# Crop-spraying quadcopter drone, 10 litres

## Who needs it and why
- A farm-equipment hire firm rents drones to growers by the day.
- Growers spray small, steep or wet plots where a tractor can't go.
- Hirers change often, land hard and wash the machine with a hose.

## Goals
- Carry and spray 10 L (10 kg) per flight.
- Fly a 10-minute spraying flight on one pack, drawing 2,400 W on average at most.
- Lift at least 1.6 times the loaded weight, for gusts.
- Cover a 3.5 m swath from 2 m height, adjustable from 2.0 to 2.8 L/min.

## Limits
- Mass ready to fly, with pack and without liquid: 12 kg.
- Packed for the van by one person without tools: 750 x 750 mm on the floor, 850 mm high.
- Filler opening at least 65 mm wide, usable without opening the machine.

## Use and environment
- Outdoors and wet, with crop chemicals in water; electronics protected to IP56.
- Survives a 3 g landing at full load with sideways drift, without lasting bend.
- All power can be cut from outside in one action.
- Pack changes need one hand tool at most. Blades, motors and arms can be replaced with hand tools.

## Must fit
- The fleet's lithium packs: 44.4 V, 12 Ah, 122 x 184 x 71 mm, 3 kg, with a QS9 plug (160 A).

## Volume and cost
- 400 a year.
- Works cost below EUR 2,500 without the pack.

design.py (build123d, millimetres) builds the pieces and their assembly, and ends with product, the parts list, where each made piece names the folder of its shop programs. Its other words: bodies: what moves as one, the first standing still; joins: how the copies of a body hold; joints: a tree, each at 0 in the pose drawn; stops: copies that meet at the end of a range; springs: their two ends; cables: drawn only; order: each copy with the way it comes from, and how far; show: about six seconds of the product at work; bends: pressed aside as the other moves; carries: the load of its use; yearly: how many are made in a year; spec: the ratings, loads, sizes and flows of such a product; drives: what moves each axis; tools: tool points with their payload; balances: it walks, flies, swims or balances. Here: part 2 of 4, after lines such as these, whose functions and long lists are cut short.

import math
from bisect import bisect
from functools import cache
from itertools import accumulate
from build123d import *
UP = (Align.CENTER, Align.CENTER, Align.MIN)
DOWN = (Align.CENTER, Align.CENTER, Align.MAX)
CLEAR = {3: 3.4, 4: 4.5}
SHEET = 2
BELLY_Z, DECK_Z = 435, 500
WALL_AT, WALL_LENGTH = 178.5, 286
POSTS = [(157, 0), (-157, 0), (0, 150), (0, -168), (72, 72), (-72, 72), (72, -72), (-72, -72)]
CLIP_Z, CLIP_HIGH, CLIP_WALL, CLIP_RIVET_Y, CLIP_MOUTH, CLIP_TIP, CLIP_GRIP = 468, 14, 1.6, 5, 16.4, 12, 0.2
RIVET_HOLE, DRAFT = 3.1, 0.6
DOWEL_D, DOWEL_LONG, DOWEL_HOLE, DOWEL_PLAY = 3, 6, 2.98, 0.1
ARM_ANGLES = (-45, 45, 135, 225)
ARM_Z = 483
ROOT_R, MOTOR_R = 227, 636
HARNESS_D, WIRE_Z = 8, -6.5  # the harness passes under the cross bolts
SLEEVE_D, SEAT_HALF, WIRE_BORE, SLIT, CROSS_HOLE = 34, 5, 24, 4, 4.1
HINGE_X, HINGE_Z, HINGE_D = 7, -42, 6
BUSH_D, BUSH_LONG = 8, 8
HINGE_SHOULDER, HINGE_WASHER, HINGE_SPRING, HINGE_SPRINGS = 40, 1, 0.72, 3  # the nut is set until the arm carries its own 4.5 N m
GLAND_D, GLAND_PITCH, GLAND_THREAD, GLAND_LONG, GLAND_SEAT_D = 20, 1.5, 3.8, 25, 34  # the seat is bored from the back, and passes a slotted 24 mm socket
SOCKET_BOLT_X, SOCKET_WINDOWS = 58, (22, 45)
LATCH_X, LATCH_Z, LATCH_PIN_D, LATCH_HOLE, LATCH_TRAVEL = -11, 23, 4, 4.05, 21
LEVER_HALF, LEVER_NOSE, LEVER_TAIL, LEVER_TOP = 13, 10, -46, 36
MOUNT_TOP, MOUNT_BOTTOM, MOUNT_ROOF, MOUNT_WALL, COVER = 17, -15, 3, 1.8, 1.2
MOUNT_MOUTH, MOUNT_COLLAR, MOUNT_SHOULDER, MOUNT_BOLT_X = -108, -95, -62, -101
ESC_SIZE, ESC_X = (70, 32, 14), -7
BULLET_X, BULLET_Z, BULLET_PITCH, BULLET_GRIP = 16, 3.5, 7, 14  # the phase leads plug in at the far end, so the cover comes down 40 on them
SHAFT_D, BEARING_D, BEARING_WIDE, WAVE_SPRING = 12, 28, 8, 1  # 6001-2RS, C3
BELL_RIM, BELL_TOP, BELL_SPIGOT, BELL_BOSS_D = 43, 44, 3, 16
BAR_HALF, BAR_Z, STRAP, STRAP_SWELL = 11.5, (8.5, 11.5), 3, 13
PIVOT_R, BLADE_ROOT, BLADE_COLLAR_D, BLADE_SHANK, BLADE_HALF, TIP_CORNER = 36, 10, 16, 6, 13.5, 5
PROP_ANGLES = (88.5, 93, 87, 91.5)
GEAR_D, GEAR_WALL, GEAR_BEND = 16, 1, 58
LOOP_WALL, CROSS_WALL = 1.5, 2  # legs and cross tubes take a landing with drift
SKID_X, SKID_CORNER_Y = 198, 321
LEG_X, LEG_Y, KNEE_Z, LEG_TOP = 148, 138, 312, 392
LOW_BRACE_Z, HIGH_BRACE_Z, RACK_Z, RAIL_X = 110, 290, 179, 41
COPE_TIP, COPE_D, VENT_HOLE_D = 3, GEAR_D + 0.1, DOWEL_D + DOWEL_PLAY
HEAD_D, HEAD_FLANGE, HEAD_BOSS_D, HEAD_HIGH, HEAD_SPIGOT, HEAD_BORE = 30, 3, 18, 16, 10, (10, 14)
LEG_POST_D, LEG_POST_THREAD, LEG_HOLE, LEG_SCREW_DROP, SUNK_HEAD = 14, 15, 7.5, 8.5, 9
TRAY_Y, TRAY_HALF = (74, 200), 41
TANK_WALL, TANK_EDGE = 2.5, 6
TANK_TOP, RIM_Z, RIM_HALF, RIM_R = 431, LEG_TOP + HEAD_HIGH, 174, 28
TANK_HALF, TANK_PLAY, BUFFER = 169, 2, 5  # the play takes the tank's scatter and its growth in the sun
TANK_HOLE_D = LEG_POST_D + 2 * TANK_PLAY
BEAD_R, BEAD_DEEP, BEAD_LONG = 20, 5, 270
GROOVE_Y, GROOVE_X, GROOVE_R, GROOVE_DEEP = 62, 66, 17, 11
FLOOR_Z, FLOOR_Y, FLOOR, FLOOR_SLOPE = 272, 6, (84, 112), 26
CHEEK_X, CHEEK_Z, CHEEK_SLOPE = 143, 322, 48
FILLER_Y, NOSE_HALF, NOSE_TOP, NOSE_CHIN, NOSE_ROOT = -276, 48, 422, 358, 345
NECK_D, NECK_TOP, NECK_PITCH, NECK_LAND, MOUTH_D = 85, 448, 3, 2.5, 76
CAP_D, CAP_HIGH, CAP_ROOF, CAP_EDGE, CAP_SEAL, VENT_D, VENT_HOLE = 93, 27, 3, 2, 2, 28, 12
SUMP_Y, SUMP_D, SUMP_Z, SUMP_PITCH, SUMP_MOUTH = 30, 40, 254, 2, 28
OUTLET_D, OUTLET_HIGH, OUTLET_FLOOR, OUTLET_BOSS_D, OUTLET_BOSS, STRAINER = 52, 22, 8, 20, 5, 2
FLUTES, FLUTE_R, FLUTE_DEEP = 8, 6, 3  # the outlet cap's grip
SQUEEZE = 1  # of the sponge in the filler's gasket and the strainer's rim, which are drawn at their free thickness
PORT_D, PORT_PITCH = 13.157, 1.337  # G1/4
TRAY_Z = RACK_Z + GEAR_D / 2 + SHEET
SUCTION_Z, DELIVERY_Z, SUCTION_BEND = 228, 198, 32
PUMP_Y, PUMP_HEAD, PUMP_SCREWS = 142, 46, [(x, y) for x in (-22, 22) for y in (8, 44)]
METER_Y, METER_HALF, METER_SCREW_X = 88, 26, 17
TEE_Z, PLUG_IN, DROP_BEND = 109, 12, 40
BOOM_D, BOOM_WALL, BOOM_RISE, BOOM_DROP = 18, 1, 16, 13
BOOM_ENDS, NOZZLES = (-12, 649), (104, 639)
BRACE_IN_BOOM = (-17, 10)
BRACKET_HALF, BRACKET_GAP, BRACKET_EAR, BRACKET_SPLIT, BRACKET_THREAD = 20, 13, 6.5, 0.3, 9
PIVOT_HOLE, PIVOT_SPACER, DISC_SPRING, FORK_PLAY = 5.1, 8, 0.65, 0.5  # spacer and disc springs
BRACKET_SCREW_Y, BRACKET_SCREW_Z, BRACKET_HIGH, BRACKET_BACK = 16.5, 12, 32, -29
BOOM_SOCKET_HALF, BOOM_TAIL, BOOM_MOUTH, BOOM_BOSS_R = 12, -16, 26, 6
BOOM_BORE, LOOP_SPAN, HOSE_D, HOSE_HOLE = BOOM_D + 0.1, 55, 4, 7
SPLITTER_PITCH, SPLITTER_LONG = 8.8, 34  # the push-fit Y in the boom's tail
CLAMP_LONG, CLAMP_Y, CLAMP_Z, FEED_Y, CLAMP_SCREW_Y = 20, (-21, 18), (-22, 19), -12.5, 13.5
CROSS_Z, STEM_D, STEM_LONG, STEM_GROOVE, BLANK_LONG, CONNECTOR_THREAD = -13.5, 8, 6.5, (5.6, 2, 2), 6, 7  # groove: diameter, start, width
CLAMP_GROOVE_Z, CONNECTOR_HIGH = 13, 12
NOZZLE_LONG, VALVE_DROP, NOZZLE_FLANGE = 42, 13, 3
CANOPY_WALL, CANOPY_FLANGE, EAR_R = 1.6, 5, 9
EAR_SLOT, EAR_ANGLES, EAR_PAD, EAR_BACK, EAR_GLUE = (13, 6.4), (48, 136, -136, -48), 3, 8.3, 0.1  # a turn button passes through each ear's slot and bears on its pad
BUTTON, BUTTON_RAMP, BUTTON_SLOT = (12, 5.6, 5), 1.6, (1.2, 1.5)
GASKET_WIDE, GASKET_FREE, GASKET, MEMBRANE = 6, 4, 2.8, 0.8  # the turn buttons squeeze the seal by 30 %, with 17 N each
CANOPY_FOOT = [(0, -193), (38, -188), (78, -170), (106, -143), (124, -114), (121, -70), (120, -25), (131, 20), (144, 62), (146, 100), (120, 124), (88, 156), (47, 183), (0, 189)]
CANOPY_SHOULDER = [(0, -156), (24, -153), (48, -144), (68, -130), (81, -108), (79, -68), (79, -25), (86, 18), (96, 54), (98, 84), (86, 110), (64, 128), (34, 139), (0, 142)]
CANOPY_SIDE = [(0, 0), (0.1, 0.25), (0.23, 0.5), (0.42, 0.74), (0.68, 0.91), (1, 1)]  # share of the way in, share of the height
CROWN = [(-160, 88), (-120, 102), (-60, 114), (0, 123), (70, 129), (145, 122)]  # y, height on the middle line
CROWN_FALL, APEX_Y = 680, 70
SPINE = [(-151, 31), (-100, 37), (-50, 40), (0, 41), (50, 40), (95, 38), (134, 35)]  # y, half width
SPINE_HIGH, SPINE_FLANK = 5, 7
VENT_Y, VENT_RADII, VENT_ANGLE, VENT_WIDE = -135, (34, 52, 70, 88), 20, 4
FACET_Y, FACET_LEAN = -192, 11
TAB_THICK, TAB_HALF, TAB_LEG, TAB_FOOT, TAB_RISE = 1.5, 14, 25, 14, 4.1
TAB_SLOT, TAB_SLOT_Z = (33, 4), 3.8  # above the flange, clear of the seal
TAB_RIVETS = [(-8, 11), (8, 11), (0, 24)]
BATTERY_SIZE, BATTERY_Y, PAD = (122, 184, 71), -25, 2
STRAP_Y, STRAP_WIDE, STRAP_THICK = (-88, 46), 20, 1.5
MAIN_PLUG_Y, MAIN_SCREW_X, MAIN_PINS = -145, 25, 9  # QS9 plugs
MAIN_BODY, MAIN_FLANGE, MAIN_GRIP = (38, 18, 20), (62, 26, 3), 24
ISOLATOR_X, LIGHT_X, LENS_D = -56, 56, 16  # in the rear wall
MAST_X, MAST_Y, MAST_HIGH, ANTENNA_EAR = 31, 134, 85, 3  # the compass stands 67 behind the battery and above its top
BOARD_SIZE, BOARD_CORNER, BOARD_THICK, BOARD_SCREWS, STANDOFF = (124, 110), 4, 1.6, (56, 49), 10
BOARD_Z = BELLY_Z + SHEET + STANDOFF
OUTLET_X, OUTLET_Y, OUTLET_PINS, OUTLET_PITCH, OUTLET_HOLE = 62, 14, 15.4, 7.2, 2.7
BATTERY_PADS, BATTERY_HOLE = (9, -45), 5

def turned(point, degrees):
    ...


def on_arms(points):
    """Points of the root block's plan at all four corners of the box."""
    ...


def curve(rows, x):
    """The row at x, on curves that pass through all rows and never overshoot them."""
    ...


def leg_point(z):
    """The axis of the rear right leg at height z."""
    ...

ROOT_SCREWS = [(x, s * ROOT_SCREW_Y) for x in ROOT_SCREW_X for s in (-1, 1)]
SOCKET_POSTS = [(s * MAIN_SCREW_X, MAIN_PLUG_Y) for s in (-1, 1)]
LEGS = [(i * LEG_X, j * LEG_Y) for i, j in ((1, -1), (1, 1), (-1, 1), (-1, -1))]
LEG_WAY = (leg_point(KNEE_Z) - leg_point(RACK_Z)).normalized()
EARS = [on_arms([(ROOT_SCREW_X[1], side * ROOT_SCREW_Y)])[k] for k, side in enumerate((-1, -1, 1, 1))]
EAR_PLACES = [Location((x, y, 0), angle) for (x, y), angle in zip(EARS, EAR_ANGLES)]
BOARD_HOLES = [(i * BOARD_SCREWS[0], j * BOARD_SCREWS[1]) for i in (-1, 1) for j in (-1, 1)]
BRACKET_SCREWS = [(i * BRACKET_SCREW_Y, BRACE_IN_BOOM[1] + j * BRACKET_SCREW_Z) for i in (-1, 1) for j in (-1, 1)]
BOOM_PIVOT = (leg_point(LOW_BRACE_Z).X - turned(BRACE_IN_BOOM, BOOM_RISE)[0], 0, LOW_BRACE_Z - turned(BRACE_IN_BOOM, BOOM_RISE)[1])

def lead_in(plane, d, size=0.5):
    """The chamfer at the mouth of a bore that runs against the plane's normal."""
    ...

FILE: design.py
# ---------------------------------------------------------------- landing gear

SKID_PATH = [Vector(x - SKID_X, y, z - GEAR_D / 2) for x, y, z in ((LEG_X, -LEG_Y, LEG_TOP), (LEG_X, -LEG_Y, KNEE_Z), (SKID_X, -SKID_CORNER_Y, GEAR_D / 2),
                                                                   (SKID_X, SKID_CORNER_Y, GEAR_D / 2), (LEG_X, LEG_Y, KNEE_Z), (LEG_X, LEG_Y, LEG_TOP))]


def make_skid_loop():
    with BuildPart() as loop:
        with BuildLine() as path:
            FilletPolyline(*SKID_PATH, radius=GEAR_BEND)
        with BuildSketch(Plane.XY.offset(SKID_PATH[0].Z)):
            with Locations((SKID_PATH[0].X, SKID_PATH[0].Y)):
                Circle(GEAR_D / 2)
                Circle(GEAR_D / 2 - LOOP_WALL, mode=Mode.SUBTRACT)
        sweep(path=path.wire())
    return loop.part


# Each straight tube lies along x: half its length between the axes that it meets, the way of that axis at its +x end, its wall, and the turn of its vent hole from below.
LEG_SLOPE = math.degrees(math.asin(-LEG_WAY.Y))
LEG_SPLAY = math.degrees(math.asin(-LEG_WAY.X))
PIN_TURN = 90 - BOOM_RISE + math.degrees(math.atan2(-LEG_WAY.X, LEG_WAY.Z))  # the low brace's vent takes the dowel that places and clocks the boom's bracket
COPED = {"low brace": (leg_point(LOW_BRACE_Z).Y, LEG_SLOPE, GEAR_WALL, PIN_TURN), "high brace": (leg_point(HIGH_BRACE_Z).Y, LEG_SLOPE, GEAR_WALL, 0),
         "cross tube": (leg_point(RACK_Z).X, LEG_SPLAY, CROSS_WALL, 0), "rack rail": (leg_point(RACK_Z).Y, 0, GEAR_WALL, 0)}


def coped_tube(half, lean, wall, vent):
    with BuildPart() as tube:
        with BuildSketch(Plane.YZ):
            Circle(GEAR_D / 2)
            Circle(GEAR_D / 2 - wall, mode=Mode.SUBTRACT)
        extrude(amount=half - COPE_TIP, both=True)
        with Locations(*[Location((s * half, 0, 0), (0, -s * lean, 0)) for s in (-1, 1)]):
            Cylinder(COPE_D / 2, 60, mode=Mode.SUBTRACT)
        with Locations(Rot(vent, 0, 0)):
            Cylinder(VENT_HOLE_D / 2, GEAR_D, align=DOWN, mode=Mode.SUBTRACT)  # lets the air out in welding
    return tube.part


def make_low_brace():
    return coped_tube(*COPED["low brace"])


def make_high_brace():
    return coped_tube(*COPED["high brace"])


def make_cross_tube():
    return coped_tube(*COPED["cross tube"])


def make_rack_rail():
    return coped_tube(*COPED["rack rail"])


HEAD_PLUG, LEG_POST_HIGH, TIP_R, TIP_LONG = GEAR_D / 2 - LOOP_WALL - 0.1, BELLY_Z - RIM_Z, HEAD_BORE[0] / 2 - 0.1, HEAD_BORE[1] - 1
HEAD_OUTSIDE = [(HEAD_PLUG - 0.5, -HEAD_SPIGOT), (HEAD_PLUG, 0.5 - HEAD_SPIGOT), (HEAD_PLUG, 0), (HEAD_BOSS_D / 2, 0), (HEAD_BOSS_D / 2, HEAD_HIGH - HEAD_FLANGE),
                (HEAD_D / 2, HEAD_HIGH - HEAD_FLANGE)]
LEG_POST_TIP = [(TIP_R - 1, -TIP_LONG), (TIP_R, 1 - TIP_LONG), (TIP_R, 0), (LEG_POST_D / 2, 0)]


def make_leg_head():
    """Welded into a leg's top; one jig then drills the four seats and their screw holes. The tank's rim rests on its flange."""
    with BuildPart() as head:
        with BuildSketch(Plane.XZ):
            Polygon((0, -HEAD_SPIGOT), *HEAD_OUTSIDE, (HEAD_D / 2, HEAD_HIGH), (0, HEAD_HIGH), align=None)
        revolve(axis=Axis.Z)
        Hole(2.5)
        with Locations((0, 0, HEAD_HIGH)):
            CounterSinkHole(HEAD_BORE[0] / 2, HEAD_BORE[0] / 2 + 0.5, HEAD_BORE[1], 90)
        with Locations((0, 0, HEAD_HIGH - HEAD_BORE[1])):  # the drill's point
            Cone(0, HEAD_BORE[0] / 2, 3, align=DOWN, mode=Mode.SUBTRACT)
        with Locations(Location((HEAD_BOSS_D / 2, 0, HEAD_HIGH - LEG_SCREW_DROP), (0, 90, 0))):
            Cylinder(CLEAR[4] / 2, HEAD_BOSS_D / 2, align=DOWN, mode=Mode.SUBTRACT)
            Cone(1, SUNK_HEAD / 2, SUNK_HEAD / 2 - 1, align=DOWN, mode=Mode.SUBTRACT)
    return head.part


def make_leg_post():
    """Seated in its leg first, where the side screw clocks it and holds it while the frame's bolt is drawn. With the side screws out, the frame lifts off with its posts, and the tank is free."""
    with BuildPart() as post:
        with BuildSketch(Plane.XZ):
            Polygon((0, -TIP_LONG), *LEG_POST_TIP, (LEG_POST_D / 2, LEG_POST_HIGH), (0, LEG_POST_HIGH), align=None)
        revolve(axis=Axis.Z)
        with Locations((0, 0, LEG_POST_HIGH)):
            Hole(3, LEG_POST_THREAD)
        with Locations(Location((0, 0, -LEG_SCREW_DROP), (0, 90, 0))):
            Hole(2)
    return post.part


def make_pump_tray():
    with BuildPart() as tray:
        with BuildSketch():
            with Locations((0, sum(TRAY_Y) / 2)):
                RectangleRounded(2 * TRAY_HALF + 4, TRAY_Y[1] - TRAY_Y[0], 6)
            with Locations(*[(x, PUMP_Y + y) for x, y in PUMP_SCREWS], *[(s * METER_SCREW_X, METER_Y) for s in (-1, 1)]):
                Circle(CLEAR[4] / 2, mode=Mode.SUBTRACT)
            with Locations((0, 120)):
                RectangleRounded(62, 38, 8, mode=Mode.SUBTRACT)
            with Locations((0, PUMP_Y + 26)):
                Circle(14, mode=Mode.SUBTRACT)
        extrude(amount=SHEET)
    return tray.part


# ---------------------------------------------------------------- tank

@cache
def tank_body(inset=0):
    """The tank's outside, or with the wall as inset the room in it."""
    edge, half, notch, out = TANK_EDGE - inset, TANK_HALF - inset, HEAD_D / 2 + TANK_PLAY + inset, TANK_HALF + GROOVE_R - GROOVE_DEEP
    with BuildPart() as bowl:  # the floor falls to the sump from all sides
        with BuildSketch(Plane.XY.offset(FLOOR_Z + inset)):
            with Locations((0, FLOOR_Y)):
                Rectangle(*[side - 2 * inset * math.tan(math.radians(FLOOR_SLOPE / 2)) for side in FLOOR])
        extrude(amount=TANK_TOP - FLOOR_Z, taper=FLOOR_SLOPE - 90)
        fillet(bowl.edges().filter_by(lambda e: e.center().Z < TANK_TOP - 1), 25 - inset)
        for side in (-1, 1):
            down = turned((0, -1), side * CHEEK_SLOPE)
            cheek = Plane((side * CHEEK_X, 0, CHEEK_Z), z_dir=(down[0], 0, down[1])).offset(-inset)
            split(bisect_by=cheek, keep=Keep.BOTTOM)
            fillet(bowl.faces().filter_by(cheek).sort_by(SortBy.AREA)[-1].edges().filter_by(lambda e: e.center().Z < TANK_TOP - 1), 15 - inset)
    with BuildPart() as body:
        with BuildSketch(Plane.XY.offset(SUMP_Z)) as plan:
            Rectangle(2 * half, 2 * half)
            with Locations(*[(x + math.copysign(30, x), y + math.copysign(30, y)) for x, y in LEGS]):
                RectangleRounded(60 + 2 * notch, 60 + 2 * notch, notch, mode=Mode.SUBTRACT)
            with Locations(*[(i * out, j * GROOVE_Y) for i in (-1, 1) for j in (-1, 1)], *[(i * GROOVE_X, j * out) for i in (-1, 1) for j in (-1, 1)], (0, out - 3)):
                Circle(GROOVE_R + inset, mode=Mode.SUBTRACT)
            fillet(plan.vertices().filter_by(lambda v: max(abs(v.X), abs(v.Y)) > half - 0.01), edge + 2)
        extrude(amount=RIM_Z + 12 - SUMP_Z)
        add(bowl.part, mode=Mode.INTERSECT)
        walls = body.faces().filter_by(lambda f: abs(f.normal_at().Z) < 0.001)
        fillet([e for f in walls for e in f.edges() if e.bounding_box().max.Z < RIM_Z], edge)
    with BuildPart() as rim:
        with BuildSketch(Plane.XY.offset(RIM_Z + inset)) as plan:
            RectangleRounded(2 * (RIM_HALF - inset), 2 * (RIM_HALF - inset), RIM_R - inset)
            with Locations((0, out + 2)):  # way for the pump's leads
                Circle(GROOVE_R + inset, mode=Mode.SUBTRACT)
            fillet(plan.vertices().filter_by(lambda v: abs(v.X) < 40), edge + 2)
        extrude(amount=TANK_TOP - RIM_Z - 2 * inset)
        fillet(rim.edges().group_by(Axis.Z)[-1], edge)
        fillet(rim.edges().group_by(Axis.Z)[0], edge - 2.5)
        with Locations(*LEGS):
            Hole(TANK_HOLE_D / 2 + inset, TANK_TOP)
        fillet(rim.edges(Select.LAST).filter_by(GeomType.CIRCLE), edge - 2.5)
    with BuildPart() as nose:
        with BuildSketch(Plane.XY.offset(NOSE_TOP - inset)):
            SlotCenterPoint((0, FILLER_Y / 2 - 50), (0, FILLER_Y), 2 * (NOSE_HALF - inset))
        extrude(amount=-100)
        chin = Plane((0, FILLER_Y - NOSE_HALF, NOSE_CHIN), z_dir=(0, NOSE_CHIN - NOSE_ROOT, -TANK_HALF - FILLER_Y + NOSE_HALF))
        split(bisect_by=chin.offset(inset), keep=Keep.TOP)
        fillet(nose.faces().sort_by(Axis.Z)[0].edges(), 12 - inset)
        fillet(nose.faces().sort_by(Axis.Z)[-1].edges(), edge - 1)
    with BuildPart() as tank:
        add([body.part, rim.part])
        if inset:  # the wall runs round the outside's hollow corners
            ledge = tank.faces().filter_by(Plane.XY).filter_by(lambda f: abs(f.center().Z - RIM_Z - inset) < 0.01)[0]
            fillet(max(ledge.inner_wires(), key=lambda w: w.length).edges(), inset - 0.5)
        add(nose.part)
        if inset:
            fillet(tank.edges(Select.NEW), inset - 0.5)
        for angle in (0, 90):  # beads stiffen the top
            with BuildSketch(Plane((0, 0, TANK_TOP + BEAD_R - BEAD_DEEP), x_dir=turned((1, 0), angle), z_dir=(0, 0, 1))):
                SlotCenterToCenter(BEAD_LONG, 2 * (BEAD_R + inset))
                split(bisect_by=Plane.XZ)
            revolve(axis=Axis((0, 0, TANK_TOP + BEAD_R - BEAD_DEEP), turned((1, 0), angle)), mode=Mode.SUBTRACT)
    return tank.part


def make_tank():
    outside, room = tank_body(), tank_body(TANK_WALL)
    with BuildPart() as tank:
        add(outside)
        add(room, mode=Mode.SUBTRACT)
        with Locations((0, FILLER_Y, NOSE_TOP)):
            Hole(NECK_D / 2 - NECK_LAND, 2 * TANK_WALL)
        with Locations((0, SUMP_Y, FLOOR_Z)):
            Hole(SUMP_D / 2 - NECK_LAND, 2 * TANK_WALL)
    return tank.part


def neck(d, bore, long):
    """A threaded neck, spin-welded into the tank; z = 0 on the tank's skin."""
    with BuildPart() as part:
        Cylinder(d / 2, long, align=UP)
        chamfer(part.edges().sort_by(Axis.Z)[-1], 1)
        Cylinder(d / 2 - NECK_LAND - 0.1, TANK_WALL, align=DOWN)
        Hole(bore / 2)
    return part.part


def make_filler_neck():
    return neck(NECK_D, MOUTH_D, NECK_TOP - NOSE_TOP)


def make_sump_neck():
    return neck(SUMP_D, SUMP_MOUTH, FLOOR_Z - SUMP_Z)


def make_filler_cap():
    """z = 0 on its top; the thread is the filler neck's M85 x 3."""
    with BuildPart() as cap:
        Cylinder(CAP_D / 2, CAP_HIGH, align=DOWN)
        fillet(cap.edges().sort_by(Axis.Z)[-1], CAP_EDGE)
        with Locations((0, 0, -CAP_ROOF)):
            Cylinder(NECK_D / 2, CAP_HIGH, align=DOWN, mode=Mode.SUBTRACT)
        Hole(VENT_HOLE / 2)
    return cap.part


def make_outlet_cap():
    """z = 0 under its boss, which is tapped G1/4 for the elbow."""
    with BuildPart() as cap:
        with Locations((0, 0, OUTLET_HIGH)):
            Cylinder(OUTLET_D / 2, OUTLET_HIGH - OUTLET_BOSS, align=DOWN)
        chamfer(cap.edges().sort_by(Axis.Z)[0], 1)
        with PolarLocations(OUTLET_D / 2 + FLUTE_R - FLUTE_DEEP, FLUTES):
            Hole(FLUTE_R)
        Cylinder(OUTLET_BOSS_D / 2, OUTLET_BOSS, align=UP)
        with Locations((0, 0, OUTLET_FLOOR)):
            Cylinder(SUMP_D / 2, OUTLET_HIGH, align=UP, mode=Mode.SUBTRACT)
        Hole(PORT_D / 2)
    return cap.part


# ---------------------------------------------------------------- canopy

def crown(x, y):
    return curve(CROWN, y)[1] - x * x / CROWN_FALL


def whole(half):
    return [*half, *[(-x, y) for x, y in half[-2:0:-1]]]


def loop_through(points):
    """A smooth ring of two halves, which meet square to the middle plane."""
    n = len(points) // 2
    halves = (points[:n + 1], [*points[n:], points[0]])
    return Wire([Edge.make_spline(h, [Vector(h[1].X, 0, 0), Vector(-h[-2].X, 0, 0)], parameters=list(range(n + 1)), scale=False) for h in halves])


def canopy_outline(grow, z=0):
    """The foot of the canopy's wall, grown outward."""
    foot = [Vector(x, y, z) for x, y in whole(CANOPY_FOOT)]
    return [p + (foot[(k + 1) % len(foot)] - foot[k - 1]).cross(Vector(0, 0, 1)).normalized() * grow for k, p in enumerate(foot)]


def canopy_plan(grow):
    return Face(loop_through(canopy_outline(grow)))


FACET = Plane((0, FACET_Y, 0), x_dir=(1, 0, 0), z_dir=(0, -math.cos(math.radians(FACET_LEAN)), math.sin(math.radians(FACET_LEAN))))


@cache
def canopy_body(inset=0):
    """The canopy's outside, or with the wall as inset the room under it: rings from the foot over the shoulder to the crown, and the raised spine."""
    foot, shoulder = whole(CANOPY_FOOT), whole(CANOPY_SHOULDER)
    rings = [[Vector(x + (u - x) * way, y + (v - y) * way, crown(u, v) * rise) for (x, y), (u, v) in zip(foot, shoulder)] for way, rise in CANOPY_SIDE]
    for share in (0.8, 0.58, 0.34):
        rings.append([Vector(u * share, y := APEX_Y + (v - APEX_Y) * share, crown(u * share, y)) for u, v in shoulder])
    rings.append([Vector(u * 0.1, APEX_Y + v * 0.07, crown(0, APEX_Y)) for u, v in shoulder])
    run = [0, *accumulate(sum((q - p).length for p, q in zip(a, b)) for a, b in zip(rings, rings[1:]))]
    rings = [[Vector(curve([(s, *r[k]) for s, r in zip(run, rings)], run[-1] * i / 19)[1:]) for k in range(len(foot))] for i in range(20)]
    inner = [[p - (r[(k + 1) % len(r)] - r[k - 1]).cross(above[k] - below[k]).normalized() * inset for k, p in enumerate(r)] for below, r, above in zip(rings, rings[1:], rings[2:])]
    rings = [canopy_outline(-inset), *inner, [p - Vector(0, 0, inset) for p in rings[-1]]]
    ribs = []
    for y, half in SPINE:
        y, half = y - math.copysign(inset, y) * (y in (SPINE[0][0], SPINE[-1][0])), half - inset / 2
        top = [Vector(x, y, crown(x, y) + SPINE_HIGH - inset) for x in (-half, 0, half)]
        low = [p + Vector(math.copysign(2.4 * SPINE_FLANK, p.X), 0, -4 * SPINE_HIGH) for p in top[::2]]
        ribs.append(Wire([Edge.make_three_point_arc(*top), *Wire.make_polygon([top[2], low[1], low[0], top[0]], close=False).edges()]))
    with BuildPart() as spine:
        add(Solid.make_loft(ribs))
        for y, way in ((SPINE[0][0], -1), (SPINE[-1][0], 1)):  # its ends slope
            split(bisect_by=Plane((0, y, crown(0, y) - 3), z_dir=(0, way, 0.6)).offset(-inset), keep=Keep.BOTTOM)
    with BuildPart() as body:
        add(Solid.make_loft([loop_through(r) for r in rings]))
        split(bisect_by=FACET.offset(-inset), keep=Keep.BOTTOM)  # a flat for the lift tab
        add(spine.part)
    return body.part


def canopy_flange(grow):
    with BuildSketch() as flange:
        add(canopy_plan(CANOPY_FLANGE))
        with Locations(*EARS):
            Circle(EAR_R)
        fillet(flange.vertices().filter_by(lambda v: any(abs(math.dist((v.X, v.Y), e) - EAR_R) < 0.01 for e in EARS) and abs(v.Y - min(EARS, key=lambda e: math.dist((v.X, v.Y), e))[1]) > 0.01), 5)
        with Locations(*EAR_PLACES):
            SlotOverall(*EAR_SLOT, mode=Mode.SUBTRACT)
        add(canopy_plan(grow), mode=Mode.SUBTRACT)
    return flange.sketch


def canopy_vents():
    with BuildSketch() as vents:
        for radius in VENT_RADII:
            SlotArc(Edge.make_circle(radius, Plane((0, VENT_Y, 0)), 90 - VENT_ANGLE, 90 + VENT_ANGLE), VENT_WIDE)
        with Locations((0, VENT_Y + 16)):
            Circle(VENT_WIDE / 2 + 1)
    return vents.sketch


def tab_slot():
    with BuildPart() as slot:
        with BuildSketch(Plane.XZ.offset(-FACET_Y)):
            with Locations((0, TAB_SLOT_Z)):
                SlotOverall(*TAB_SLOT)
        extrude(amount=TAB_SLOT[1], both=True)
    return slot.part


def make_canopy():
    outside, room, flange, vents, slot = canopy_body(), canopy_body(CANOPY_WALL), canopy_flange(-3), canopy_vents(), tab_slot()
    with BuildPart() as canopy:
        add(outside)
        extrude(flange, CANOPY_WALL, dir=(0, 0, 1))
        add([room, slot], mode=Mode.SUBTRACT)
        extrude(vents, 140, dir=(0, 0, 1), mode=Mode.SUBTRACT)
        with BuildSketch(FACET):
            with Locations(*TAB_RIVETS):
                Circle(RIVET_HOLE / 2)
        extrude(amount=4, both=True, mode=Mode.SUBTRACT)
    return canopy.part


def make_ear_pad():
    """Bonded on an ear, with its back at the wall; it spreads the button's load."""
    with BuildPart() as pad:
        with BuildSketch() as plan:
            Circle(EAR_R)
            Rectangle(2 * EAR_R, 2 * EAR_R, align=(Align.CENTER, Align.MIN))
            split(bisect_by=Plane.XZ.offset(-EAR_BACK))
            fillet(plan.vertices().group_by(Axis.Y)[-1], 1.5)
            SlotOverall(*EAR_SLOT, mode=Mode.SUBTRACT)
        extrude(amount=EAR_PAD)
    return pad.part


def make_canopy_gasket():
    """Stuck under the flange in one ring, with its ends bonded together at the nose."""
    # drawn solid, at its free height
    path = loop_through(canopy_outline((CANOPY_FLANGE - CANOPY_WALL) / 2))
    with BuildPart() as gasket:
        with BuildSketch(Plane(path @ 0, x_dir=(0, 1, 0), z_dir=(1, 0, 0))) as section:
            Rectangle(GASKET_WIDE, GASKET_FREE, align=(Align.CENTER, Align.MAX))
            fillet(section.vertices().group_by(Axis.Y)[0], 2.5)
        sweep(path=path)
    return gasket.part


def make_vent_membrane():
    """Stuck under the vents; it lets air through and keeps spray off the battery and its plug."""
    room, far = canopy_body(CANOPY_WALL), VENT_Y + VENT_RADII[-1]
    lowered, side = Pos(0, 0, -MEMBRANE) * room, [(9, VENT_Y + 7), (36, far - 12), (36, far + 7)]
    with BuildPart() as membrane:
        with BuildSketch(Plane.XY.offset(CROWN[0][1])):
            Polygon(*side, *[(-x, y) for x, y in side[::-1]], align=None)
        extrude(amount=50)
        add(room, mode=Mode.INTERSECT)
        add(lowered, mode=Mode.SUBTRACT)
    return membrane.part


TAB_BEND = 90 + FACET_LEAN
TAB_HEEL = (FACET_Y + CANOPY_WALL / math.cos(math.radians(FACET_LEAN)) + TAB_RISE * math.tan(math.radians(FACET_LEAN)), TAB_RISE)


def make_lift_tab():
    """Riveted into the canopy's nose, in the canopy's coordinates; its foot passes out over the flange and gives a finger a hold."""
    heel, lean = Vector(0, *TAB_HEEL), Vector(0, *turned((0, 1), -FACET_LEAN))
    with BuildPart() as tab:
        with BuildSketch(Plane.YZ):
            with BuildLine():
                FilletPolyline(*[(p.Y, p.Z) for p in (heel + lean * TAB_LEG, heel, heel - Vector(0, TAB_FOOT, 0))], radius=TAB_THICK)
                offset(amount=TAB_THICK, side=Side.LEFT)
            make_face()
        extrude(amount=TAB_HALF, both=True)
        with BuildSketch(FACET):
            with Locations(*TAB_RIVETS):
                Circle(RIVET_HOLE / 2)
        extrude(amount=-6, mode=Mode.SUBTRACT)
    return tab.part


def make_tab_sealant():
    """Fills the slot round the tab's foot."""
    slot, tab = tab_slot(), make_lift_tab()
    with BuildPart() as sealant:
        add(slot)
        split(bisect_by=FACET, keep=Keep.BOTTOM)
        split(bisect_by=FACET.offset(-CANOPY_WALL), keep=Keep.TOP)
        add(tab, mode=Mode.SUBTRACT)
    return sealant.part


# ---------------------------------------------------------------- booms

def bracket_half_bore():
    with BuildSketch(Plane.XZ) as bore:
        with Locations(BRACE_IN_BOOM):
            Circle(GEAR_D / 2)
    return bore.sketch


def make_boom_bracket():
    """Clamps on the low brace. The boom's tail bears under its bridge, which is the open stop."""
    face, mid = BRACE_IN_BOOM[0] + BRACKET_SPLIT, BRACE_IN_BOOM[1]
    ear, bore = [turned((BRACKET_EAR, 0), a) for a in (-90, -30, 28)], bracket_half_bore()
    with BuildPart() as bracket:
        with BuildSketch(Plane.XZ):
            with BuildLine():
                Polyline(ear[2], (-BRACKET_EAR, mid + BRACKET_HIGH / 2), (face, mid + BRACKET_HIGH / 2), (face, -BRACKET_EAR), ear[0])
                ThreePointArc(*ear)
            make_face()
            Circle(PIVOT_HOLE / 2, mode=Mode.SUBTRACT)
        extrude(amount=BRACKET_HALF, both=True)
        extrude(bore, BRACKET_HALF, both=True, mode=Mode.SUBTRACT)
        with Locations(Location((0, BRACKET_HALF, 0), (-90, 0, 0))):  # the nut presses the friction washers through a spacer that slides in this ear
            Cylinder(PIVOT_SPACER / 2 + 0.05, BRACKET_HALF, align=DOWN, mode=Mode.SUBTRACT)
        with Locations((-BRACKET_EAR, FORK_PLAY / 2, 0)):
            Box(20, 2 * BRACKET_GAP + FORK_PLAY, 60, align=(Align.MIN, Align.CENTER, Align.CENTER), mode=Mode.SUBTRACT)
        with BuildSketch(Plane.YZ):
            with Locations((FORK_PLAY / 2, BOOM_SOCKET_HALF - BOOM_DROP)):
                RectangleRounded(2 * BRACKET_GAP + FORK_PLAY, 20, 3.2, align=(Align.CENTER, Align.MAX))
        extrude(amount=-20, mode=Mode.SUBTRACT)
        with BuildSketch(Plane.YZ.offset(face)):
            with Locations(*BRACKET_SCREWS):
                Circle(1.5)
        extrude(amount=BRACKET_THREAD, mode=Mode.SUBTRACT)
    return bracket.part


def make_bracket_cap():
    face, bore = BRACE_IN_BOOM[0] - BRACKET_SPLIT, bracket_half_bore()
    with BuildPart() as cap:
        with BuildSketch(Plane.YZ.offset(BRACKET_BACK)):
            with Locations((0, BRACE_IN_BOOM[1])):
                RectangleRounded(2 * BRACKET_HALF, BRACKET_HIGH, 3.5)
            with Locations(*[(0, BRACE_IN_BOOM[1] + s * (BRACKET_HIGH / 2 + 4)) for s in (-1, 1)]):
                RectangleRounded(24, 19, 4.5, mode=Mode.SUBTRACT)
            with Locations(*BRACKET_SCREWS):
                Circle(CLEAR[3] / 2, mode=Mode.SUBTRACT)
            with Locations((0, BRACE_IN_BOOM[1])):
                Circle(DOWEL_HOLE / 2, mode=Mode.SUBTRACT)
        extrude(amount=face - BRACKET_BACK)
        extrude(bore, BRACKET_HALF, both=True, mode=Mode.SUBTRACT)
    return cap.part


def make_boom_socket():
    half, mouth = BOOM_SOCKET_HALF, lead_in(Plane((BOOM_MOUTH, 0, -BOOM_DROP), z_dir=(1, 0, 0)), BOOM_BORE)
    with BuildPart() as socket:
        with BuildSketch(Plane.YZ.offset(BOOM_TAIL)):
            with Locations((0, -BOOM_DROP)):
                RectangleRounded(2 * half, 2 * half, 4)
        extrude(amount=BOOM_BOSS_R - BOOM_TAIL)
        with BuildSketch(Plane.YZ):
            with Locations((0, -BOOM_DROP)):
                Circle(half - 0.5)
        extrude(amount=BOOM_MOUTH)
        with BuildSketch(Plane.XZ):
            Circle(BOOM_BOSS_R)
            Rectangle(2 * BOOM_BOSS_R, 8, align=(Align.CENTER, Align.MAX))
        extrude(amount=half, both=True)
        with BuildSketch(Plane.XZ):
            Circle(PIVOT_HOLE / 2)
        extrude(amount=half, both=True, mode=Mode.SUBTRACT)
        with BuildSketch(Plane.YZ.offset(BOOM_ENDS[0])):  # the tube is bonded in
            with Locations((0, -BOOM_DROP)):
                Circle(BOOM_BORE / 2)
        extrude(amount=BOOM_MOUTH - BOOM_ENDS[0], mode=Mode.SUBTRACT)
        add(mouth, mode=Mode.SUBTRACT)
        with BuildSketch(Plane.YZ.offset(BOOM_TAIL)):  # seat of the hose splitter
            with Locations((0, -BOOM_DROP)):
                SlotCenterToCenter(SPLITTER_PITCH, SPLITTER_PITCH)
        extrude(amount=10, mode=Mode.SUBTRACT)
    return socket.part

def make_boom_tube():
    """Each nozzle's hose runs through it in one length, and leaves by a hole in its top."""
    with BuildPart() as tube:
        with BuildSketch(Plane.YZ.offset(BOOM_ENDS[0])):
            Circle(BOOM_D / 2)
            Circle(BOOM_D / 2 - BOOM_WALL, mode=Mode.SUBTRACT)
        extrude(amount=BOOM_ENDS[1] - BOOM_ENDS[0])
        with Locations(*[(x - LOOP_SPAN, 0, 0) for x in NOZZLES]):
            Cylinder(HOSE_HOLE / 2, BOOM_D, align=UP, mode=Mode.SUBTRACT)
    return tube.part


STEM_BORE = CROSS_Z + 2 - CLAMP_Z[0]


def make_nozzle_clamp():
    """A slit clamp; the liquid passes down beside the boom and across to the nozzle under it. The clamp's screw also clocks and holds the nozzle."""
    # passage and slit
    mouths = [lead_in(Plane((s * CLAMP_LONG / 2, 0, 0), z_dir=(s, 0, 0)), BOOM_D) for s in (-1, 1)]
    with BuildPart() as clamp:
        with BuildSketch(Plane.YZ):
            with Locations((CLAMP_Y[0], CLAMP_Z[0])):
                RectangleRounded(CLAMP_Y[1] - CLAMP_Y[0], CLAMP_Z[1] - CLAMP_Z[0], 2, align=(Align.MIN, Align.MIN))
            Circle(BOOM_D / 2, mode=Mode.SUBTRACT)
            Rectangle(CLAMP_Y[1], SLIT, align=(Align.MIN, Align.CENTER), mode=Mode.SUBTRACT)
        extrude(amount=CLAMP_LONG / 2, both=True)
        add(mouths, mode=Mode.SUBTRACT)
        with Locations((0, 0, CLAMP_GROOVE_Z)):
            Box(9, 60, 10, align=UP, mode=Mode.SUBTRACT)
        with Locations((0, FEED_Y, CLAMP_GROOVE_Z)):
            Hole(2.5, CONNECTOR_THREAD + 1.5)
            Hole(2.1, CONNECTOR_THREAD + 3.5)
            Hole(1.25, CLAMP_GROOVE_Z - CROSS_Z)
        with Locations(Location((0, 0, CLAMP_Z[0]), (180, 0, 0))):
            CounterSinkHole(STEM_D / 2, STEM_D / 2 + 0.5, STEM_BORE, 90)
        with Locations(Location((0, CLAMP_Y[0], CROSS_Z), (90, 0, 0))):
            Hole(1.5, BLANK_LONG + 1)
            Hole(1.25, -CLAMP_Y[0])
        with Locations((0, CLAMP_SCREW_Y, 0)):
            Hole(CLEAR[3] / 2)
    return clamp.part


# ---------------------------------------------------------------- distribution board

def make_power_board():
    with BuildPart() as board:
        with BuildSketch():
            RectangleRounded(*BOARD_SIZE, BOARD_CORNER)
            with Locations(*BOARD_HOLES):
                Circle(1.6, mode=Mode.SUBTRACT)
            with Locations(*[(s * BATTERY_PADS[0], BATTERY_PADS[1]) for s in (-1, 1)]):
                Circle(BATTERY_HOLE / 2, mode=Mode.SUBTRACT)
            with GridLocations(2 * (OUTLET_X - OUTLET_PINS), 2 * OUTLET_Y, 2, 2), GridLocations(0, OUTLET_PITCH, 1, 2):
                Circle(OUTLET_HOLE / 2, mode=Mode.SUBTRACT)
        extrude(amount=BOARD_THICK)
    return board.part


# ---------------------------------------------------------------- bought parts

def turned_part(*profile):
    with BuildPart() as part:
        with BuildSketch(Plane.XZ):
            Polygon(*profile, align=None)
        revolve(axis=Axis.Z)
    return part.part


def screw(d, length, button):
    head, high, key = {(3, True): (5.7, 1.65, 2), (4, True): (7.6, 2.2, 2.5), (5, True): (9.5, 2.75, 3), (3, False): (5.5, 3, 2.5), (4, False): (7, 4, 3), (6, False): (10, 6, 5)}[d, button]
    with BuildPart() as part:
        with BuildSketch(Plane.XZ):
            with BuildLine():
                rim = (head / 2, high * (0.15 if button else 0.9))
                top = (head * (0.24 if button else 0.45), high)
                Polyline(top, (0, high), (0, -length), (d * 0.38, -length), (d / 2, d * 0.12 - length), (d / 2, 0), (head / 2, 0), rim)
                RadiusArc(rim, top, -head * 0.6) if button else Line(rim, top)
            make_face()
        revolve(axis=Axis.Z)
        with BuildSketch(Plane.XY.offset(high)):
            RegularPolygon(key / 2, 6, major_radius=False)
        extrude(amount=-0.55 * high, mode=Mode.SUBTRACT)
    return part.part


def sunk_screw(d, length):
    blank = turned_part((0, 0), (1.12 * d, 0), (d / 2, -0.62 * d), (d / 2, 0.1 * d - length), (0.4 * d, -length), (0, -length))
    with BuildPart() as part:
        add(blank)
        with BuildSketch():
            RegularPolygon(1.25, 6, major_radius=False)
        extrude(amount=-0.45 * d, mode=Mode.SUBTRACT)
    return part.part


def lock_nut(d):
    flats, hexagon, high = {3: (5.5, 2.4, 4), 4: (7, 3.2, 5), 5: (8, 4.7, 6.2)}[d]
    with BuildPart() as nut:
        with BuildSketch():
            RegularPolygon(flats / 2, 6, major_radius=False)
        extrude(amount=hexagon)
        Cylinder(0.46 * flats, high, align=UP)
        Hole(d / 2)
    return nut.part


def e_clip(groove, outside, thick):
    with BuildPart() as clip:
        with BuildSketch():
            Circle(outside / 2)
            Circle(groove / 2, mode=Mode.SUBTRACT)
            Polygon((0, -0.41 * groove), (6, -0.52 * groove), (6, 0.52 * groove), (0, 0.41 * groove), align=None, mode=Mode.SUBTRACT)
        extrude(amount=thick)
    return clip.part


def make_latch_pin():
    """Headed, with a groove for a DIN 6799 clip of 3.2; z = 0 under its head."""
    r, groove = LATCH_PIN_D / 2 - 0.01, -2 * LEVER_HALF - 0.1
    return turned_part((0, 1), (3, 1), (3, 0), (r, 0), (r, groove), (1.6, groove), (1.6, groove - 0.65), (r, groove - 0.65), (r, groove - 1.9), (r - 0.4, groove - 2.3), (0, groove - 2.3))


def bearing_rings():
    """The inner and the outer ring."""
    # the row of balls is drawn as a ridge of the inner ring
    race = [(8.5, 0), (8.5, 2.5), (10, 2.5), (10, BEARING_WIDE - 2.5), (8.5, BEARING_WIDE - 2.5), (8.5, BEARING_WIDE)]
    groove = [(r + 0.25, z + math.copysign(0.03, z - BEARING_WIDE / 2) * (0 < z < BEARING_WIDE)) for r, z in race]
    return [turned_part((d / 2, 0), *edge, (d / 2, BEARING_WIDE)) for d, edge in ((SHAFT_D, race), (BEARING_D, groove))]


def dowel(d, length):
    return turned_part((0, 0), (d / 2 - 0.4, 0), (d / 2, 0.4), (d / 2, length - 0.4), (d / 2 - 0.4, length), (0, length))


def make_blanking_screw():
    """Closes the cross passage of a nozzle clamp, with thread sealant."""
    with BuildPart() as plug:
        Cylinder(1.5, BLANK_LONG, align=DOWN)
        chamfer(plug.edges().filter_by(GeomType.CIRCLE), 0.3)
        with BuildSketch():
            RegularPolygon(0.75, 6, major_radius=False)
        extrude(amount=-2, mode=Mode.SUBTRACT)
    return plug.part


def rivet(grip):
    return turned_part((0, 1.8), (1.6, 1.3), (2.6, 0), (1.5, 0), (1.5, -grip), (2.6, -grip), (1.6, -grip - 1.3), (0, -grip - 1.8))


def make_hinge_bush():
    bore, seat = HINGE_D / 2 + 0.015, BUSH_D / 2 + 0.02
    return turned_part((bore, 0), (seat, 0), (seat, 0.5 - BUSH_LONG), (seat - 0.3, -BUSH_LONG), (bore, -BUSH_LONG))


def make_hinge_bolt():
    """Shoulder screw with a low head; z = 0 under it. Its shoulder ends inside the far side plate, short of the nut."""
    r, end = HINGE_D / 2 - 0.015, -HINGE_SHOULDER - 9.5
    blank = turned_part((0, 3), (4.6, 3), (5, 2.6), (5, 0), (r, 0), (r, 0.3 - HINGE_SHOULDER), (r - 0.3, -HINGE_SHOULDER), (2.5, -HINGE_SHOULDER), (2.5, end + 0.6), (1.9, end), (0, end))
    with BuildPart() as bolt:
        add(blank)
        with BuildSketch(Plane.XY.offset(3)):
            RegularPolygon(1.5, 6, major_radius=False)
        extrude(amount=-2, mode=Mode.SUBTRACT)
    return bolt.part


def make_root_gland():
    """M20 x 1.5, in halves that close round the harness after its plug has passed the hole; z = 0 on the sealing washer's seat. The cap nut clamps the harness."""
    with BuildPart() as gland:
        Cylinder(GLAND_D / 2, GLAND_THREAD, align=DOWN)
        Cylinder(12, 2, align=UP)
        Cylinder(GLAND_D / 2, GLAND_LONG, align=UP)
        fillet(gland.edges().sort_by(Axis.Z)[-1], 3)
        for z, high in ((2, 4), (10, 10)):
            with BuildSketch(Plane.XY.offset(z)):
                RegularPolygon(12, 6, major_radius=False)
            extrude(amount=high)
        with Locations(Location((0, 0, -GLAND_THREAD), (180, 0, 0))):
            CounterSinkHole(HARNESS_D / 2, 7, GLAND_THREAD + GLAND_LONG, 40)
    return gland.part


def grommet(size, panel):
    """For a round or oval opening of size (long, wide) in a panel that lies on z = 0."""
    with BuildPart() as part:
        for lip, z, high in ((0, 0, panel), (3, -1, 1), (3, panel, 1)):
            with BuildSketch(Plane.XY.offset(z)):
                for grow, mode in ((lip, Mode.ADD), (-3, Mode.SUBTRACT)):
                    long, wide = (side + grow for side in size)
                    SlotOverall(long, wide, rotation=90, mode=mode) if long > wide else Circle(wide / 2, mode=mode)
            extrude(amount=high)
    return part.part


def sealing_grommet(d, panel, leads):
    """Slit, so that it goes on after the plugs have passed the hole; it hugs each lead (x, y, diameter)."""
    with BuildPart() as part:
        Cylinder(d / 2, panel, align=UP)
        Cone(d / 2 - 0.5, d / 2 + 0.7, 1.5, align=DOWN)
        with Locations((0, 0, panel)):
            Cylinder(d / 2 + 1.5, 1, align=UP)
        for x, y, lead_d in leads:
            with Locations((x, y)):
                Hole(lead_d / 2)
    return part.part


def make_standoff():
    with BuildPart() as standoff:
        with BuildSketch():
            RegularPolygon(2.75, 6, major_radius=False)
            Circle(1.5, mode=Mode.SUBTRACT)
        extrude(amount=STANDOFF)
    return standoff.part


def cased(size, radius=4, z=0, sockets=()):
    """A module's case, with sockets (x, side) sunk in its ends."""
    with BuildPart() as case:
        with BuildSketch(Plane.XY.offset(z)):
            RectangleRounded(size[0], size[1], radius)
        extrude(amount=size[2])
        chamfer(case.edges().group_by(Axis.Z)[-1], 1)
        for x, side in sockets:
            with Locations((x, side * size[1] / 2, z + size[2] / 2)):
                Box(8, 2, 5, mode=Mode.SUBTRACT)
    return case.part


def make_speed_controller():
    """In the mount's coordinates. The arm's harness is potted into its near end; the phase sockets look toward it."""
    with BuildPart() as esc:
        with BuildSketch(Plane.XY.offset(MOUNT_BOTTOM)):
            with Locations((ESC_X, 0)):
                RectangleRounded(*ESC_SIZE[:2], 3)
        extrude(amount=ESC_SIZE[2])
        with Locations((BULLET_X, 0, BULLET_Z)):
            Box(12, 3 * BULLET_PITCH + 2, 9, align=(Align.MIN, Align.CENTER, Align.CENTER))
        with BuildSketch(Plane.YZ.offset(BULLET_X)):
            with Locations(*[(s * BULLET_PITCH, BULLET_Z) for s in (-1, 0, 1)]):
                Circle(2)
        extrude(amount=10, mode=Mode.SUBTRACT)
    return esc.part


def make_phase_plug():
    """z = 0 on the socket's mouth; its nose is four spring fingers."""
    blank = turned_part((0, 1), (1.5, 1), (1.5, 10), (1.7, 10), (2.02, 9.5), (2.02, 0), (2.75, 0), (2.75, -BULLET_GRIP), (0, -BULLET_GRIP))
    with BuildPart() as bullet:
        add(blank)
        with Locations((0, 0, 2)), PolarLocations(0, 2, angular_range=180):
            Box(5, 0.6, 8, align=UP, mode=Mode.SUBTRACT)
    return bullet.part


def make_status_light():
    """z = 0 on the face that is sealed to the wall; the lens looks through it."""
    with BuildPart() as light:
        with BuildSketch():
            RectangleRounded(24, 24, 4)
        extrude(amount=-10)
        Cylinder(LENS_D / 2, SHEET + 4, align=UP)
        fillet(light.edges().sort_by(Axis.Z)[-1], 3)
    return light.part


def make_antenna():
    """Its two ears set the compass's heading."""
    puck = turned_part((0, 0), (25, 0), (25, 8), (20, 14), (0, 15))
    with BuildPart() as antenna:
        with BuildSketch():
            SlotCenterToCenter(2 * MAST_X, 10)
            with GridLocations(2 * MAST_X, 0, 2, 1):
                Circle(CLEAR[4] / 2, mode=Mode.SUBTRACT)
        extrude(amount=ANTENNA_EAR)
        add(puck)
    return antenna.part


BUTTON_Z = GASKET + CANOPY_WALL + EAR_GLUE + EAR_PAD
STUD_HEAD_Z = BUTTON_Z + 1.8


def make_button_stud():
    """Stays in the root block as its fourth deck screw; z = 0 on the deck."""
    top = BUTTON_Z + BUTTON[2] - BUTTON_SLOT[1]
    blank = turned_part((0, -10), (1.6, -10), (2, -9.6), (2, 0), (3, 0), (3, BUTTON_Z), (1.5, BUTTON_Z), (1.5, STUD_HEAD_Z), (2.1, STUD_HEAD_Z), (2.1, top), (0, top))
    with BuildPart() as stud:
        add(blank)
        with BuildSketch(Plane.XY.offset(top)):
            RegularPolygon(1, 6, major_radius=False)
        extrude(amount=-1.5, mode=Mode.SUBTRACT)
    return stud.part


def make_turn_button():
    """Drawn shut, across the ear's slot. A screwdriver turns it from above; its ramps are higher than the ear stands on the free seal, and draw it down."""
    long, wide, high = BUTTON
    with BuildPart() as button:
        with BuildSketch(Plane.XY.offset(BUTTON_Z)):
            SlotOverall(long, wide, rotation=90)
        extrude(amount=high)
        chamfer(button.edges().group_by(Axis.Z)[-1], 0.5)
        for side in (-1, 1):
            with BuildSketch(Plane.XZ.offset(-side * wide / 2)):
                Polygon((0, BUTTON_Z), (side * wide, BUTTON_Z), (side * wide, BUTTON_Z + 2 * BUTTON_RAMP), align=None)
            extrude(amount=long, dir=(0, side, 0), mode=Mode.SUBTRACT)
        with Locations((0, 0, BUTTON_Z + high)):
            Box(BUTTON_SLOT[0], long, BUTTON_SLOT[1], align=DOWN, mode=Mode.SUBTRACT)
            CounterBoreHole(1.53, 2.15, BUTTON_Z + high - STUD_HEAD_Z, high)
    return button.part


def make_battery():
    with BuildPart() as battery:
        with BuildSketch(Plane.XZ):
            RectangleRounded(BATTERY_SIZE[0], BATTERY_SIZE[2], 4, align=(Align.CENTER, Align.MIN))
        extrude(amount=BATTERY_SIZE[1] / 2, both=True)
    return battery.part


def make_battery_pad():
    with BuildPart() as pad:
        with BuildSketch():
            RectangleRounded(BATTERY_SIZE[0] - 12, 36, 6)
        extrude(amount=PAD)
    return pad.part


def make_battery_strap():
    """Goes round the battery and through the deck; z = 0 on the deck."""
    with BuildPart() as strap:
        with BuildSketch(Plane.XZ):
            for grow, mode in ((STRAP_THICK, Mode.ADD), (0, Mode.SUBTRACT)):
                with Locations((0, (BATTERY_SIZE[2] + PAD - SHEET) / 2)):
                    RectangleRounded(BATTERY_SIZE[0] + 2 * grow, BATTERY_SIZE[2] + PAD + SHEET + 2 * grow, 1 + grow, mode=mode)
        extrude(amount=STRAP_WIDE / 2, both=True)
    return strap.part


def keyed(wide, high):
    """The section of the XT and QS plugs, with two corners cut."""
    w, h, cut = wide / 2, high / 2, high / 3
    with BuildSketch() as section:
        Polygon((-w, -h), (w - cut, -h), (w, cut - h), (w, h - cut), (w - cut, h), (-w, h), align=None)
    return section.sketch


def make_main_socket():
    """QS9 panel socket; z = 0 under its flange, whose face is a gasket."""
    mouth = keyed(MAIN_BODY[0] - 2, MAIN_BODY[1] - 2)
    with BuildPart() as socket:
        with BuildSketch():
            RectangleRounded(*MAIN_FLANGE[:2], 4)
            with GridLocations(2 * MAIN_SCREW_X, 0, 2, 1):
                Circle(CLEAR[4] / 2, mode=Mode.SUBTRACT)
        extrude(amount=MAIN_FLANGE[2])
        with BuildSketch():
            RectangleRounded(MAIN_BODY[0] + 1, MAIN_BODY[1] + 1, 2)
        extrude(amount=-MAIN_BODY[2])
        extrude(Plane.XY.offset(MAIN_FLANGE[2]) * mouth, -14, mode=Mode.SUBTRACT)
    return socket.part


def plug(wide, high, nose, grip):
    """z = 0 on the socket's mouth."""
    inner, outer = keyed(wide - 1.96, high - 1.96), keyed(wide, high)
    with BuildPart() as part:
        extrude(inner, -nose)
        extrude(outer, grip)
    return part.part


def make_arm_outlet():
    """XT60 socket for the board; z = 0 on its mouth."""
    mouth = keyed(13.5, 6.2)
    with BuildPart() as socket:
        Box(15.5, 8.2, 17, align=DOWN)
        extrude(mouth, -8, mode=Mode.SUBTRACT)
    return socket.part


def make_pump():
    """z = 0 under its foot; the push-fit ports look to -y."""
    with BuildPart() as pump:
        with BuildSketch():
            RectangleRounded(54, 52, 4, align=(Align.CENTER, Align.MIN))
        extrude(amount=7)
        with BuildSketch(Plane.XZ):
            RectangleRounded(52, 54, 7, align=(Align.CENTER, Align.MIN))
        extrude(amount=-PUMP_HEAD)
        with BuildSketch(Plane.XZ):
            with Locations((0, 30)):
                Circle(17)
        extrude(amount=-PUMP_HEAD - 24)
        for z, d in ((SUCTION_Z, 12), (DELIVERY_Z, 8)):
            with Locations(Location((0, -14, z - TRAY_Z), (-90, 0, 0))):
                Cylinder(d / 2 + 3.5, 14, align=UP)
                Cylinder(d / 2, PLUG_IN, align=UP, mode=Mode.SUBTRACT)
                Cylinder(d / 2 - 1.5, 28, align=UP, mode=Mode.SUBTRACT)
        with Locations(Location((0, PUMP_HEAD / 3, 30), (0, 90, 0))):  # the relief valve, which returns the flow to the inlet when tips clog
            Cylinder(7, 34, align=UP)
        with Locations(*PUMP_SCREWS):
            Hole(2, 7)
    return pump.part


def make_pump_rotor():
    return turned_part((17.5, 0), (21, 0), (21, 24), (18, 27), (0, 27), (0, 23), (17.5, 23))


def make_flow_meter():
    """z = 0 under its foot; the passage runs along y."""
    axis = DELIVERY_Z - TRAY_Z
    with BuildPart() as meter:
        with BuildSketch():
            SlotCenterToCenter(2 * METER_SCREW_X, 10)
        extrude(amount=7)
        Cylinder(12, 25, align=UP)
        with Locations(Location((0, 0, axis), (90, 0, 0))):
            Cylinder(7, 2 * METER_HALF)
            Cylinder(2.5, 2 * METER_HALF, mode=Mode.SUBTRACT)
        with Locations(*[Location((0, s * METER_HALF, axis), (90, 0, 0)) for s in (-1, 1)]):
            Cylinder(4, 2 * PLUG_IN, mode=Mode.SUBTRACT)
        with GridLocations(2 * METER_SCREW_X, 0, 2, 1):
            Hole(2)
    return meter.part


OUTLET_Z = SUMP_Z - STRAINER - OUTLET_FLOOR
ELBOW_REACH = 24


def make_outlet_elbow():
    """G1/4 to 12 mm push-fit; z = 0 under the outlet cap, which turns on its swivel."""
    drop = OUTLET_Z - SUCTION_Z
    with BuildPart() as elbow:
        Cylinder(PORT_D / 2, 7, align=UP)
        with BuildSketch():
            RegularPolygon(8.5, 6, major_radius=False)
        extrude(amount=-5)
        Cylinder(8, drop, align=DOWN)
        with Locations(Location((0, -9, -drop), (-90, 0, 0))):
            Cylinder(9.5, ELBOW_REACH + 9, align=UP)
        with Locations(Location((0, ELBOW_REACH, -drop), (90, 0, 0))):
            Cylinder(6, PLUG_IN, align=UP, mode=Mode.SUBTRACT)
            Cylinder(4.5, ELBOW_REACH + 4.5, align=UP, mode=Mode.SUBTRACT)
        with Locations((0, 0, -drop)):
            Cylinder(4, 30, align=UP, mode=Mode.SUBTRACT)
    return elbow.part


def make_strainer():
    """A mesh in a sponge rim, which seals the outlet cap."""
    # the mesh is drawn as seven holes
    with BuildPart() as strainer:
        Cylinder(SUMP_D / 2 - 0.5, STRAINER + SQUEEZE, align=UP)
        Cylinder(SUMP_MOUTH / 2 - 1, STRAINER, align=UP, mode=Mode.SUBTRACT)
        with PolarLocations(8.5, 6):
            Hole(3.5)
        Hole(3.5)
    return strainer.part


def make_suction_hose():
    """Its loop lets the outlet cap come down with the hose on."""
    aside, back = -2 * SUCTION_BEND - 2, SUMP_Y + 2 * SUCTION_BEND + 1
    corners = [(PLUG_IN - ELBOW_REACH, SUMP_Y), (aside, SUMP_Y), (aside, back), (0, back), (0, PUMP_Y - 14 + PLUG_IN)]
    with BuildPart() as hose:
        with BuildLine() as path:
            FilletPolyline(*[(x, y, SUCTION_Z) for x, y in corners], radius=SUCTION_BEND)
        with BuildSketch(Plane((*corners[0], SUCTION_Z), z_dir=(1, 0, 0))):
            Circle(6)
            Circle(4.5, mode=Mode.SUBTRACT)
        sweep(path=path.wire())
    return hose.part


def make_drop_hose():
    with BuildPart() as hose:
        with BuildLine() as path:
            FilletPolyline((0, METER_Y - METER_HALF + PLUG_IN, DELIVERY_Z), (0, 0, DELIVERY_Z), (0, 0, TEE_Z + 6), radius=DROP_BEND)
        with BuildSketch(Plane.XY.offset(TEE_Z + 6)):
            Circle(4)
            Circle(2.5, mode=Mode.SUBTRACT)
        sweep(path=path.wire())
    return hose.part


def make_main_tee():
    with BuildPart() as tee:
        Cylinder(6, 40, rotation=(0, 90, 0))
        with GridLocations(35, 0, 2, 1):
            Cylinder(7, 5, rotation=(0, 90, 0))
        Cylinder(5.8, 15, align=UP)
        Cylinder(3, 40, rotation=(0, 90, 0), mode=Mode.SUBTRACT)
        Cylinder(2.5, 15, align=UP, mode=Mode.SUBTRACT)
        with Locations((0, 0, 6)):
            Cylinder(4, 15, align=UP, mode=Mode.SUBTRACT)
    return tee.part


def make_hose_splitter():
    """Push-fit Y from 6 to twice 4; z = 0 on its twin end."""
    twin = SPLITTER_LONG / 2
    with BuildPart() as splitter:
        with BuildSketch():
            SlotCenterToCenter(SPLITTER_PITCH, SPLITTER_PITCH + 0.08, rotation=90)
        extrude(amount=-twin)
        with Locations((0, 0, -twin)):
            Cylinder(5.5, twin, align=DOWN)
            Cylinder(2, twin, align=DOWN, mode=Mode.SUBTRACT)
            Box(3, SPLITTER_PITCH + HOSE_D, 3, align=UP, mode=Mode.SUBTRACT)
        with GridLocations(0, SPLITTER_PITCH, 1, 2):
            Hole(HOSE_D / 2, twin - 3)
        with Locations((0, 0, -SPLITTER_LONG)):
            Hole(3, PLUG_IN)
    return splitter.part


def make_nozzle_body():
    """Anti-drip body with its diaphragm valve along +x; z = 0 under the clamp. Either ear of its flange goes on the clamp's screw, and sets the fan along the boom."""
    valve = Location((0, 0, -VALVE_DROP), (0, 90, 0))
    with BuildPart() as body:
        Cylinder(STEM_D / 2 - 0.05, STEM_LONG, align=UP)
        chamfer(body.edges().sort_by(Axis.Z)[-1], 0.5)
        with BuildSketch(Plane.XY.offset(STEM_GROOVE[1])):
            Circle(STEM_D / 2)
            Circle(STEM_GROOVE[0] / 2, mode=Mode.SUBTRACT)
        extrude(amount=STEM_GROOVE[2], mode=Mode.SUBTRACT)
        with BuildSketch():
            SlotCenterToCenter(2 * CLAMP_SCREW_Y, 8, rotation=90)
            with GridLocations(0, 2 * CLAMP_SCREW_Y, 1, 2):
                Circle(CLEAR[3] / 2, mode=Mode.SUBTRACT)
        extrude(amount=-NOZZLE_FLANGE)
        Cylinder(8, NOZZLE_LONG, align=DOWN)
        with Locations(valve):
            Cylinder(7.5, 32, align=UP)
            Cylinder(7, 47, align=UP)
        with BuildSketch(Plane.YZ.offset(29)):
            with Locations((0, -VALVE_DROP)):
                Circle(12.5)
                with PolarLocations(13.5, 8):
                    Circle(2, mode=Mode.SUBTRACT)
        extrude(amount=14)
        Hole(1.5)
    return body.part


def make_nozzle_cap():
    """z = 0 on the body's end."""
    with BuildPart() as cap:
        with BuildSketch(Plane.XZ):
            Polygon((8, 8), (13.5, 8), (13.5, -4), (8, -12), (5, -12), (5, -2), (8, -2), align=None)
        revolve(axis=Axis.Z)
        with BuildSketch(Plane.YZ):  # finger wings
            for s in (-1, 1):
                Polygon((s * 10, 7), (s * 17, 5), (s * 17, -6), (s * 9, -16), (s * 7, -16), (s * 7, -6), (s * 10, -6), align=None)
        extrude(amount=1.5, both=True)
    return cap.part


def make_nozzle_tip():
    """120 degree flat fan: 0.4 L/min at 1.3 bar, 0.8 at 5.3; its flange is the gasket's seat."""
    return turned_part((1.5, 0), (7.9, 0), (7.9, -2), (4.95, -2), (4.95, -13), (3, -15), (0.5, -15), (0.5, -13), (1.5, -11))


# ---------------------------------------------------------------- places

FLIP = Rot(180, 0, 0)
BOLT_SIDES = (-1, -1, 1, 1)
ROOTS = [Rot(0, 0, a) * Pos(ROOT_R, 0, ARM_Z) for a in ARM_ANGLES]
MOUNTS = [Rot(0, 0, a) * Pos(MOTOR_R, 0, ARM_Z) for a in ARM_ANGLES]
MOTORS = [m * Pos(0, 0, MOUNT_TOP) for m in MOUNTS]
ROTORS = [m * Rot(0, 0, a) for m, a in zip(MOTORS, PROP_ANGLES)]
HUBS = [r * Pos(0, 0, BELL_TOP) for r in ROTORS]
PIVOTS = [h * Rot(0, 0, a) * Pos(PIVOT_R, 0, BAR_Z[1]) for h in HUBS for a in (0, 180)]
CLAMP_BOLTS = [p * Pos(x, 0, 0) * Rot(-90 * s, 0, 0) for r, m, s in zip(ROOTS, MOUNTS, BOLT_SIDES) for p, x in ((r, SOCKET_BOLT_X), (m, MOUNT_BOLT_X))]
HINGES = [r * Pos(HINGE_X, 0, HINGE_Z) * Rot(-90 * s, 0, 0) for r, s in zip(ROOTS, BOLT_SIDES)]
LATCH_PINS = [r * Pos(LATCH_X, 0, LATCH_Z) * Rot(-90 * s, 0, 0) * Pos(0, 0, LEVER_HALF) for r, s in zip(ROOTS, BOLT_SIDES)]
SIDES = [Rot(0, 0, 0), Rot(0, 0, 180)]
BOOMS = [s * Pos(BOOM_PIVOT) * Rot(0, -BOOM_RISE, 0) for s in SIDES]
BOOM_AXES = [b * Pos(0, 0, -BOOM_DROP) for b in BOOMS]
CLAMPS = [b * Pos(x, 0, 0) * s for b, s in zip(BOOM_AXES, SIDES) for x in NOZZLES]
SPRAYERS = [c * Pos(0, 0, CLAMP_Z[0]) * Rot(0, 0, a) for c, a in zip(CLAMPS, (0, 180, 180, 0))]
CLIPS = [s * Pos(WALL_AT + SHEET / 2, 0, CLIP_Z) for s in SIDES]
WALLS = [Rot(0, 0, a) * Pos(0, SHEET / 2 - WALL_AT, (DECK_Z + BELLY_Z) / 2) * Rot(90, 0, 0) for a in (0, 180, 90, 270)]
LEG_TOPS = [Pos(x, y, RIM_Z) * SIDES[x < 0] for x, y in LEGS]
CANOPY = Pos(0, 0, DECK_Z + GASKET)
BOARD_TOP = BOARD_Z + BOARD_THICK
CORNERS = [(1, -1), (1, 1), (-1, 1), (-1, -1)]
OUTLETS = [Pos(i * OUTLET_X, j * OUTLET_Y, BOARD_TOP + 4.1) * Rot(0, 90 * i, 0) * Rot(0, 0, 90) for i, j in CORNERS]
DECK_SCREWS = [p for p in on_arms(ROOT_SCREWS) if p not in EARS] + POSTS
BELLY_SCREWS = on_arms(ROOT_SCREWS) + POSTS + SOCKET_POSTS
BUTTONS = [Pos(0, 0, DECK_Z) * e for e in EAR_PLACES]
MAIN_SOCKET = Pos(0, MAIN_PLUG_Y, DECK_Z - SHEET)
ISOLATOR = WALLS[1] * Pos(-ISOLATOR_X, 0, -MAIN_FLANGE[2])
LIGHT = WALLS[1] * Pos(-LIGHT_X, 0, 0)
SPLITTERS = [b * Pos(BOOM_ENDS[0], 0, 0) * Rot(0, 90, 0) for b in BOOM_AXES]
PHASES = [s * BULLET_PITCH for s in (-1, 0, 1)]
CAP_TOP = NECK_TOP + CAP_SEAL + CAP_ROOF


def brace_place(z):
    return Location(Plane((leg_point(z).X, 0, z), x_dir=(0, 1, 0), z_dir=(LEG_WAY.X, 0, LEG_WAY.Z)))
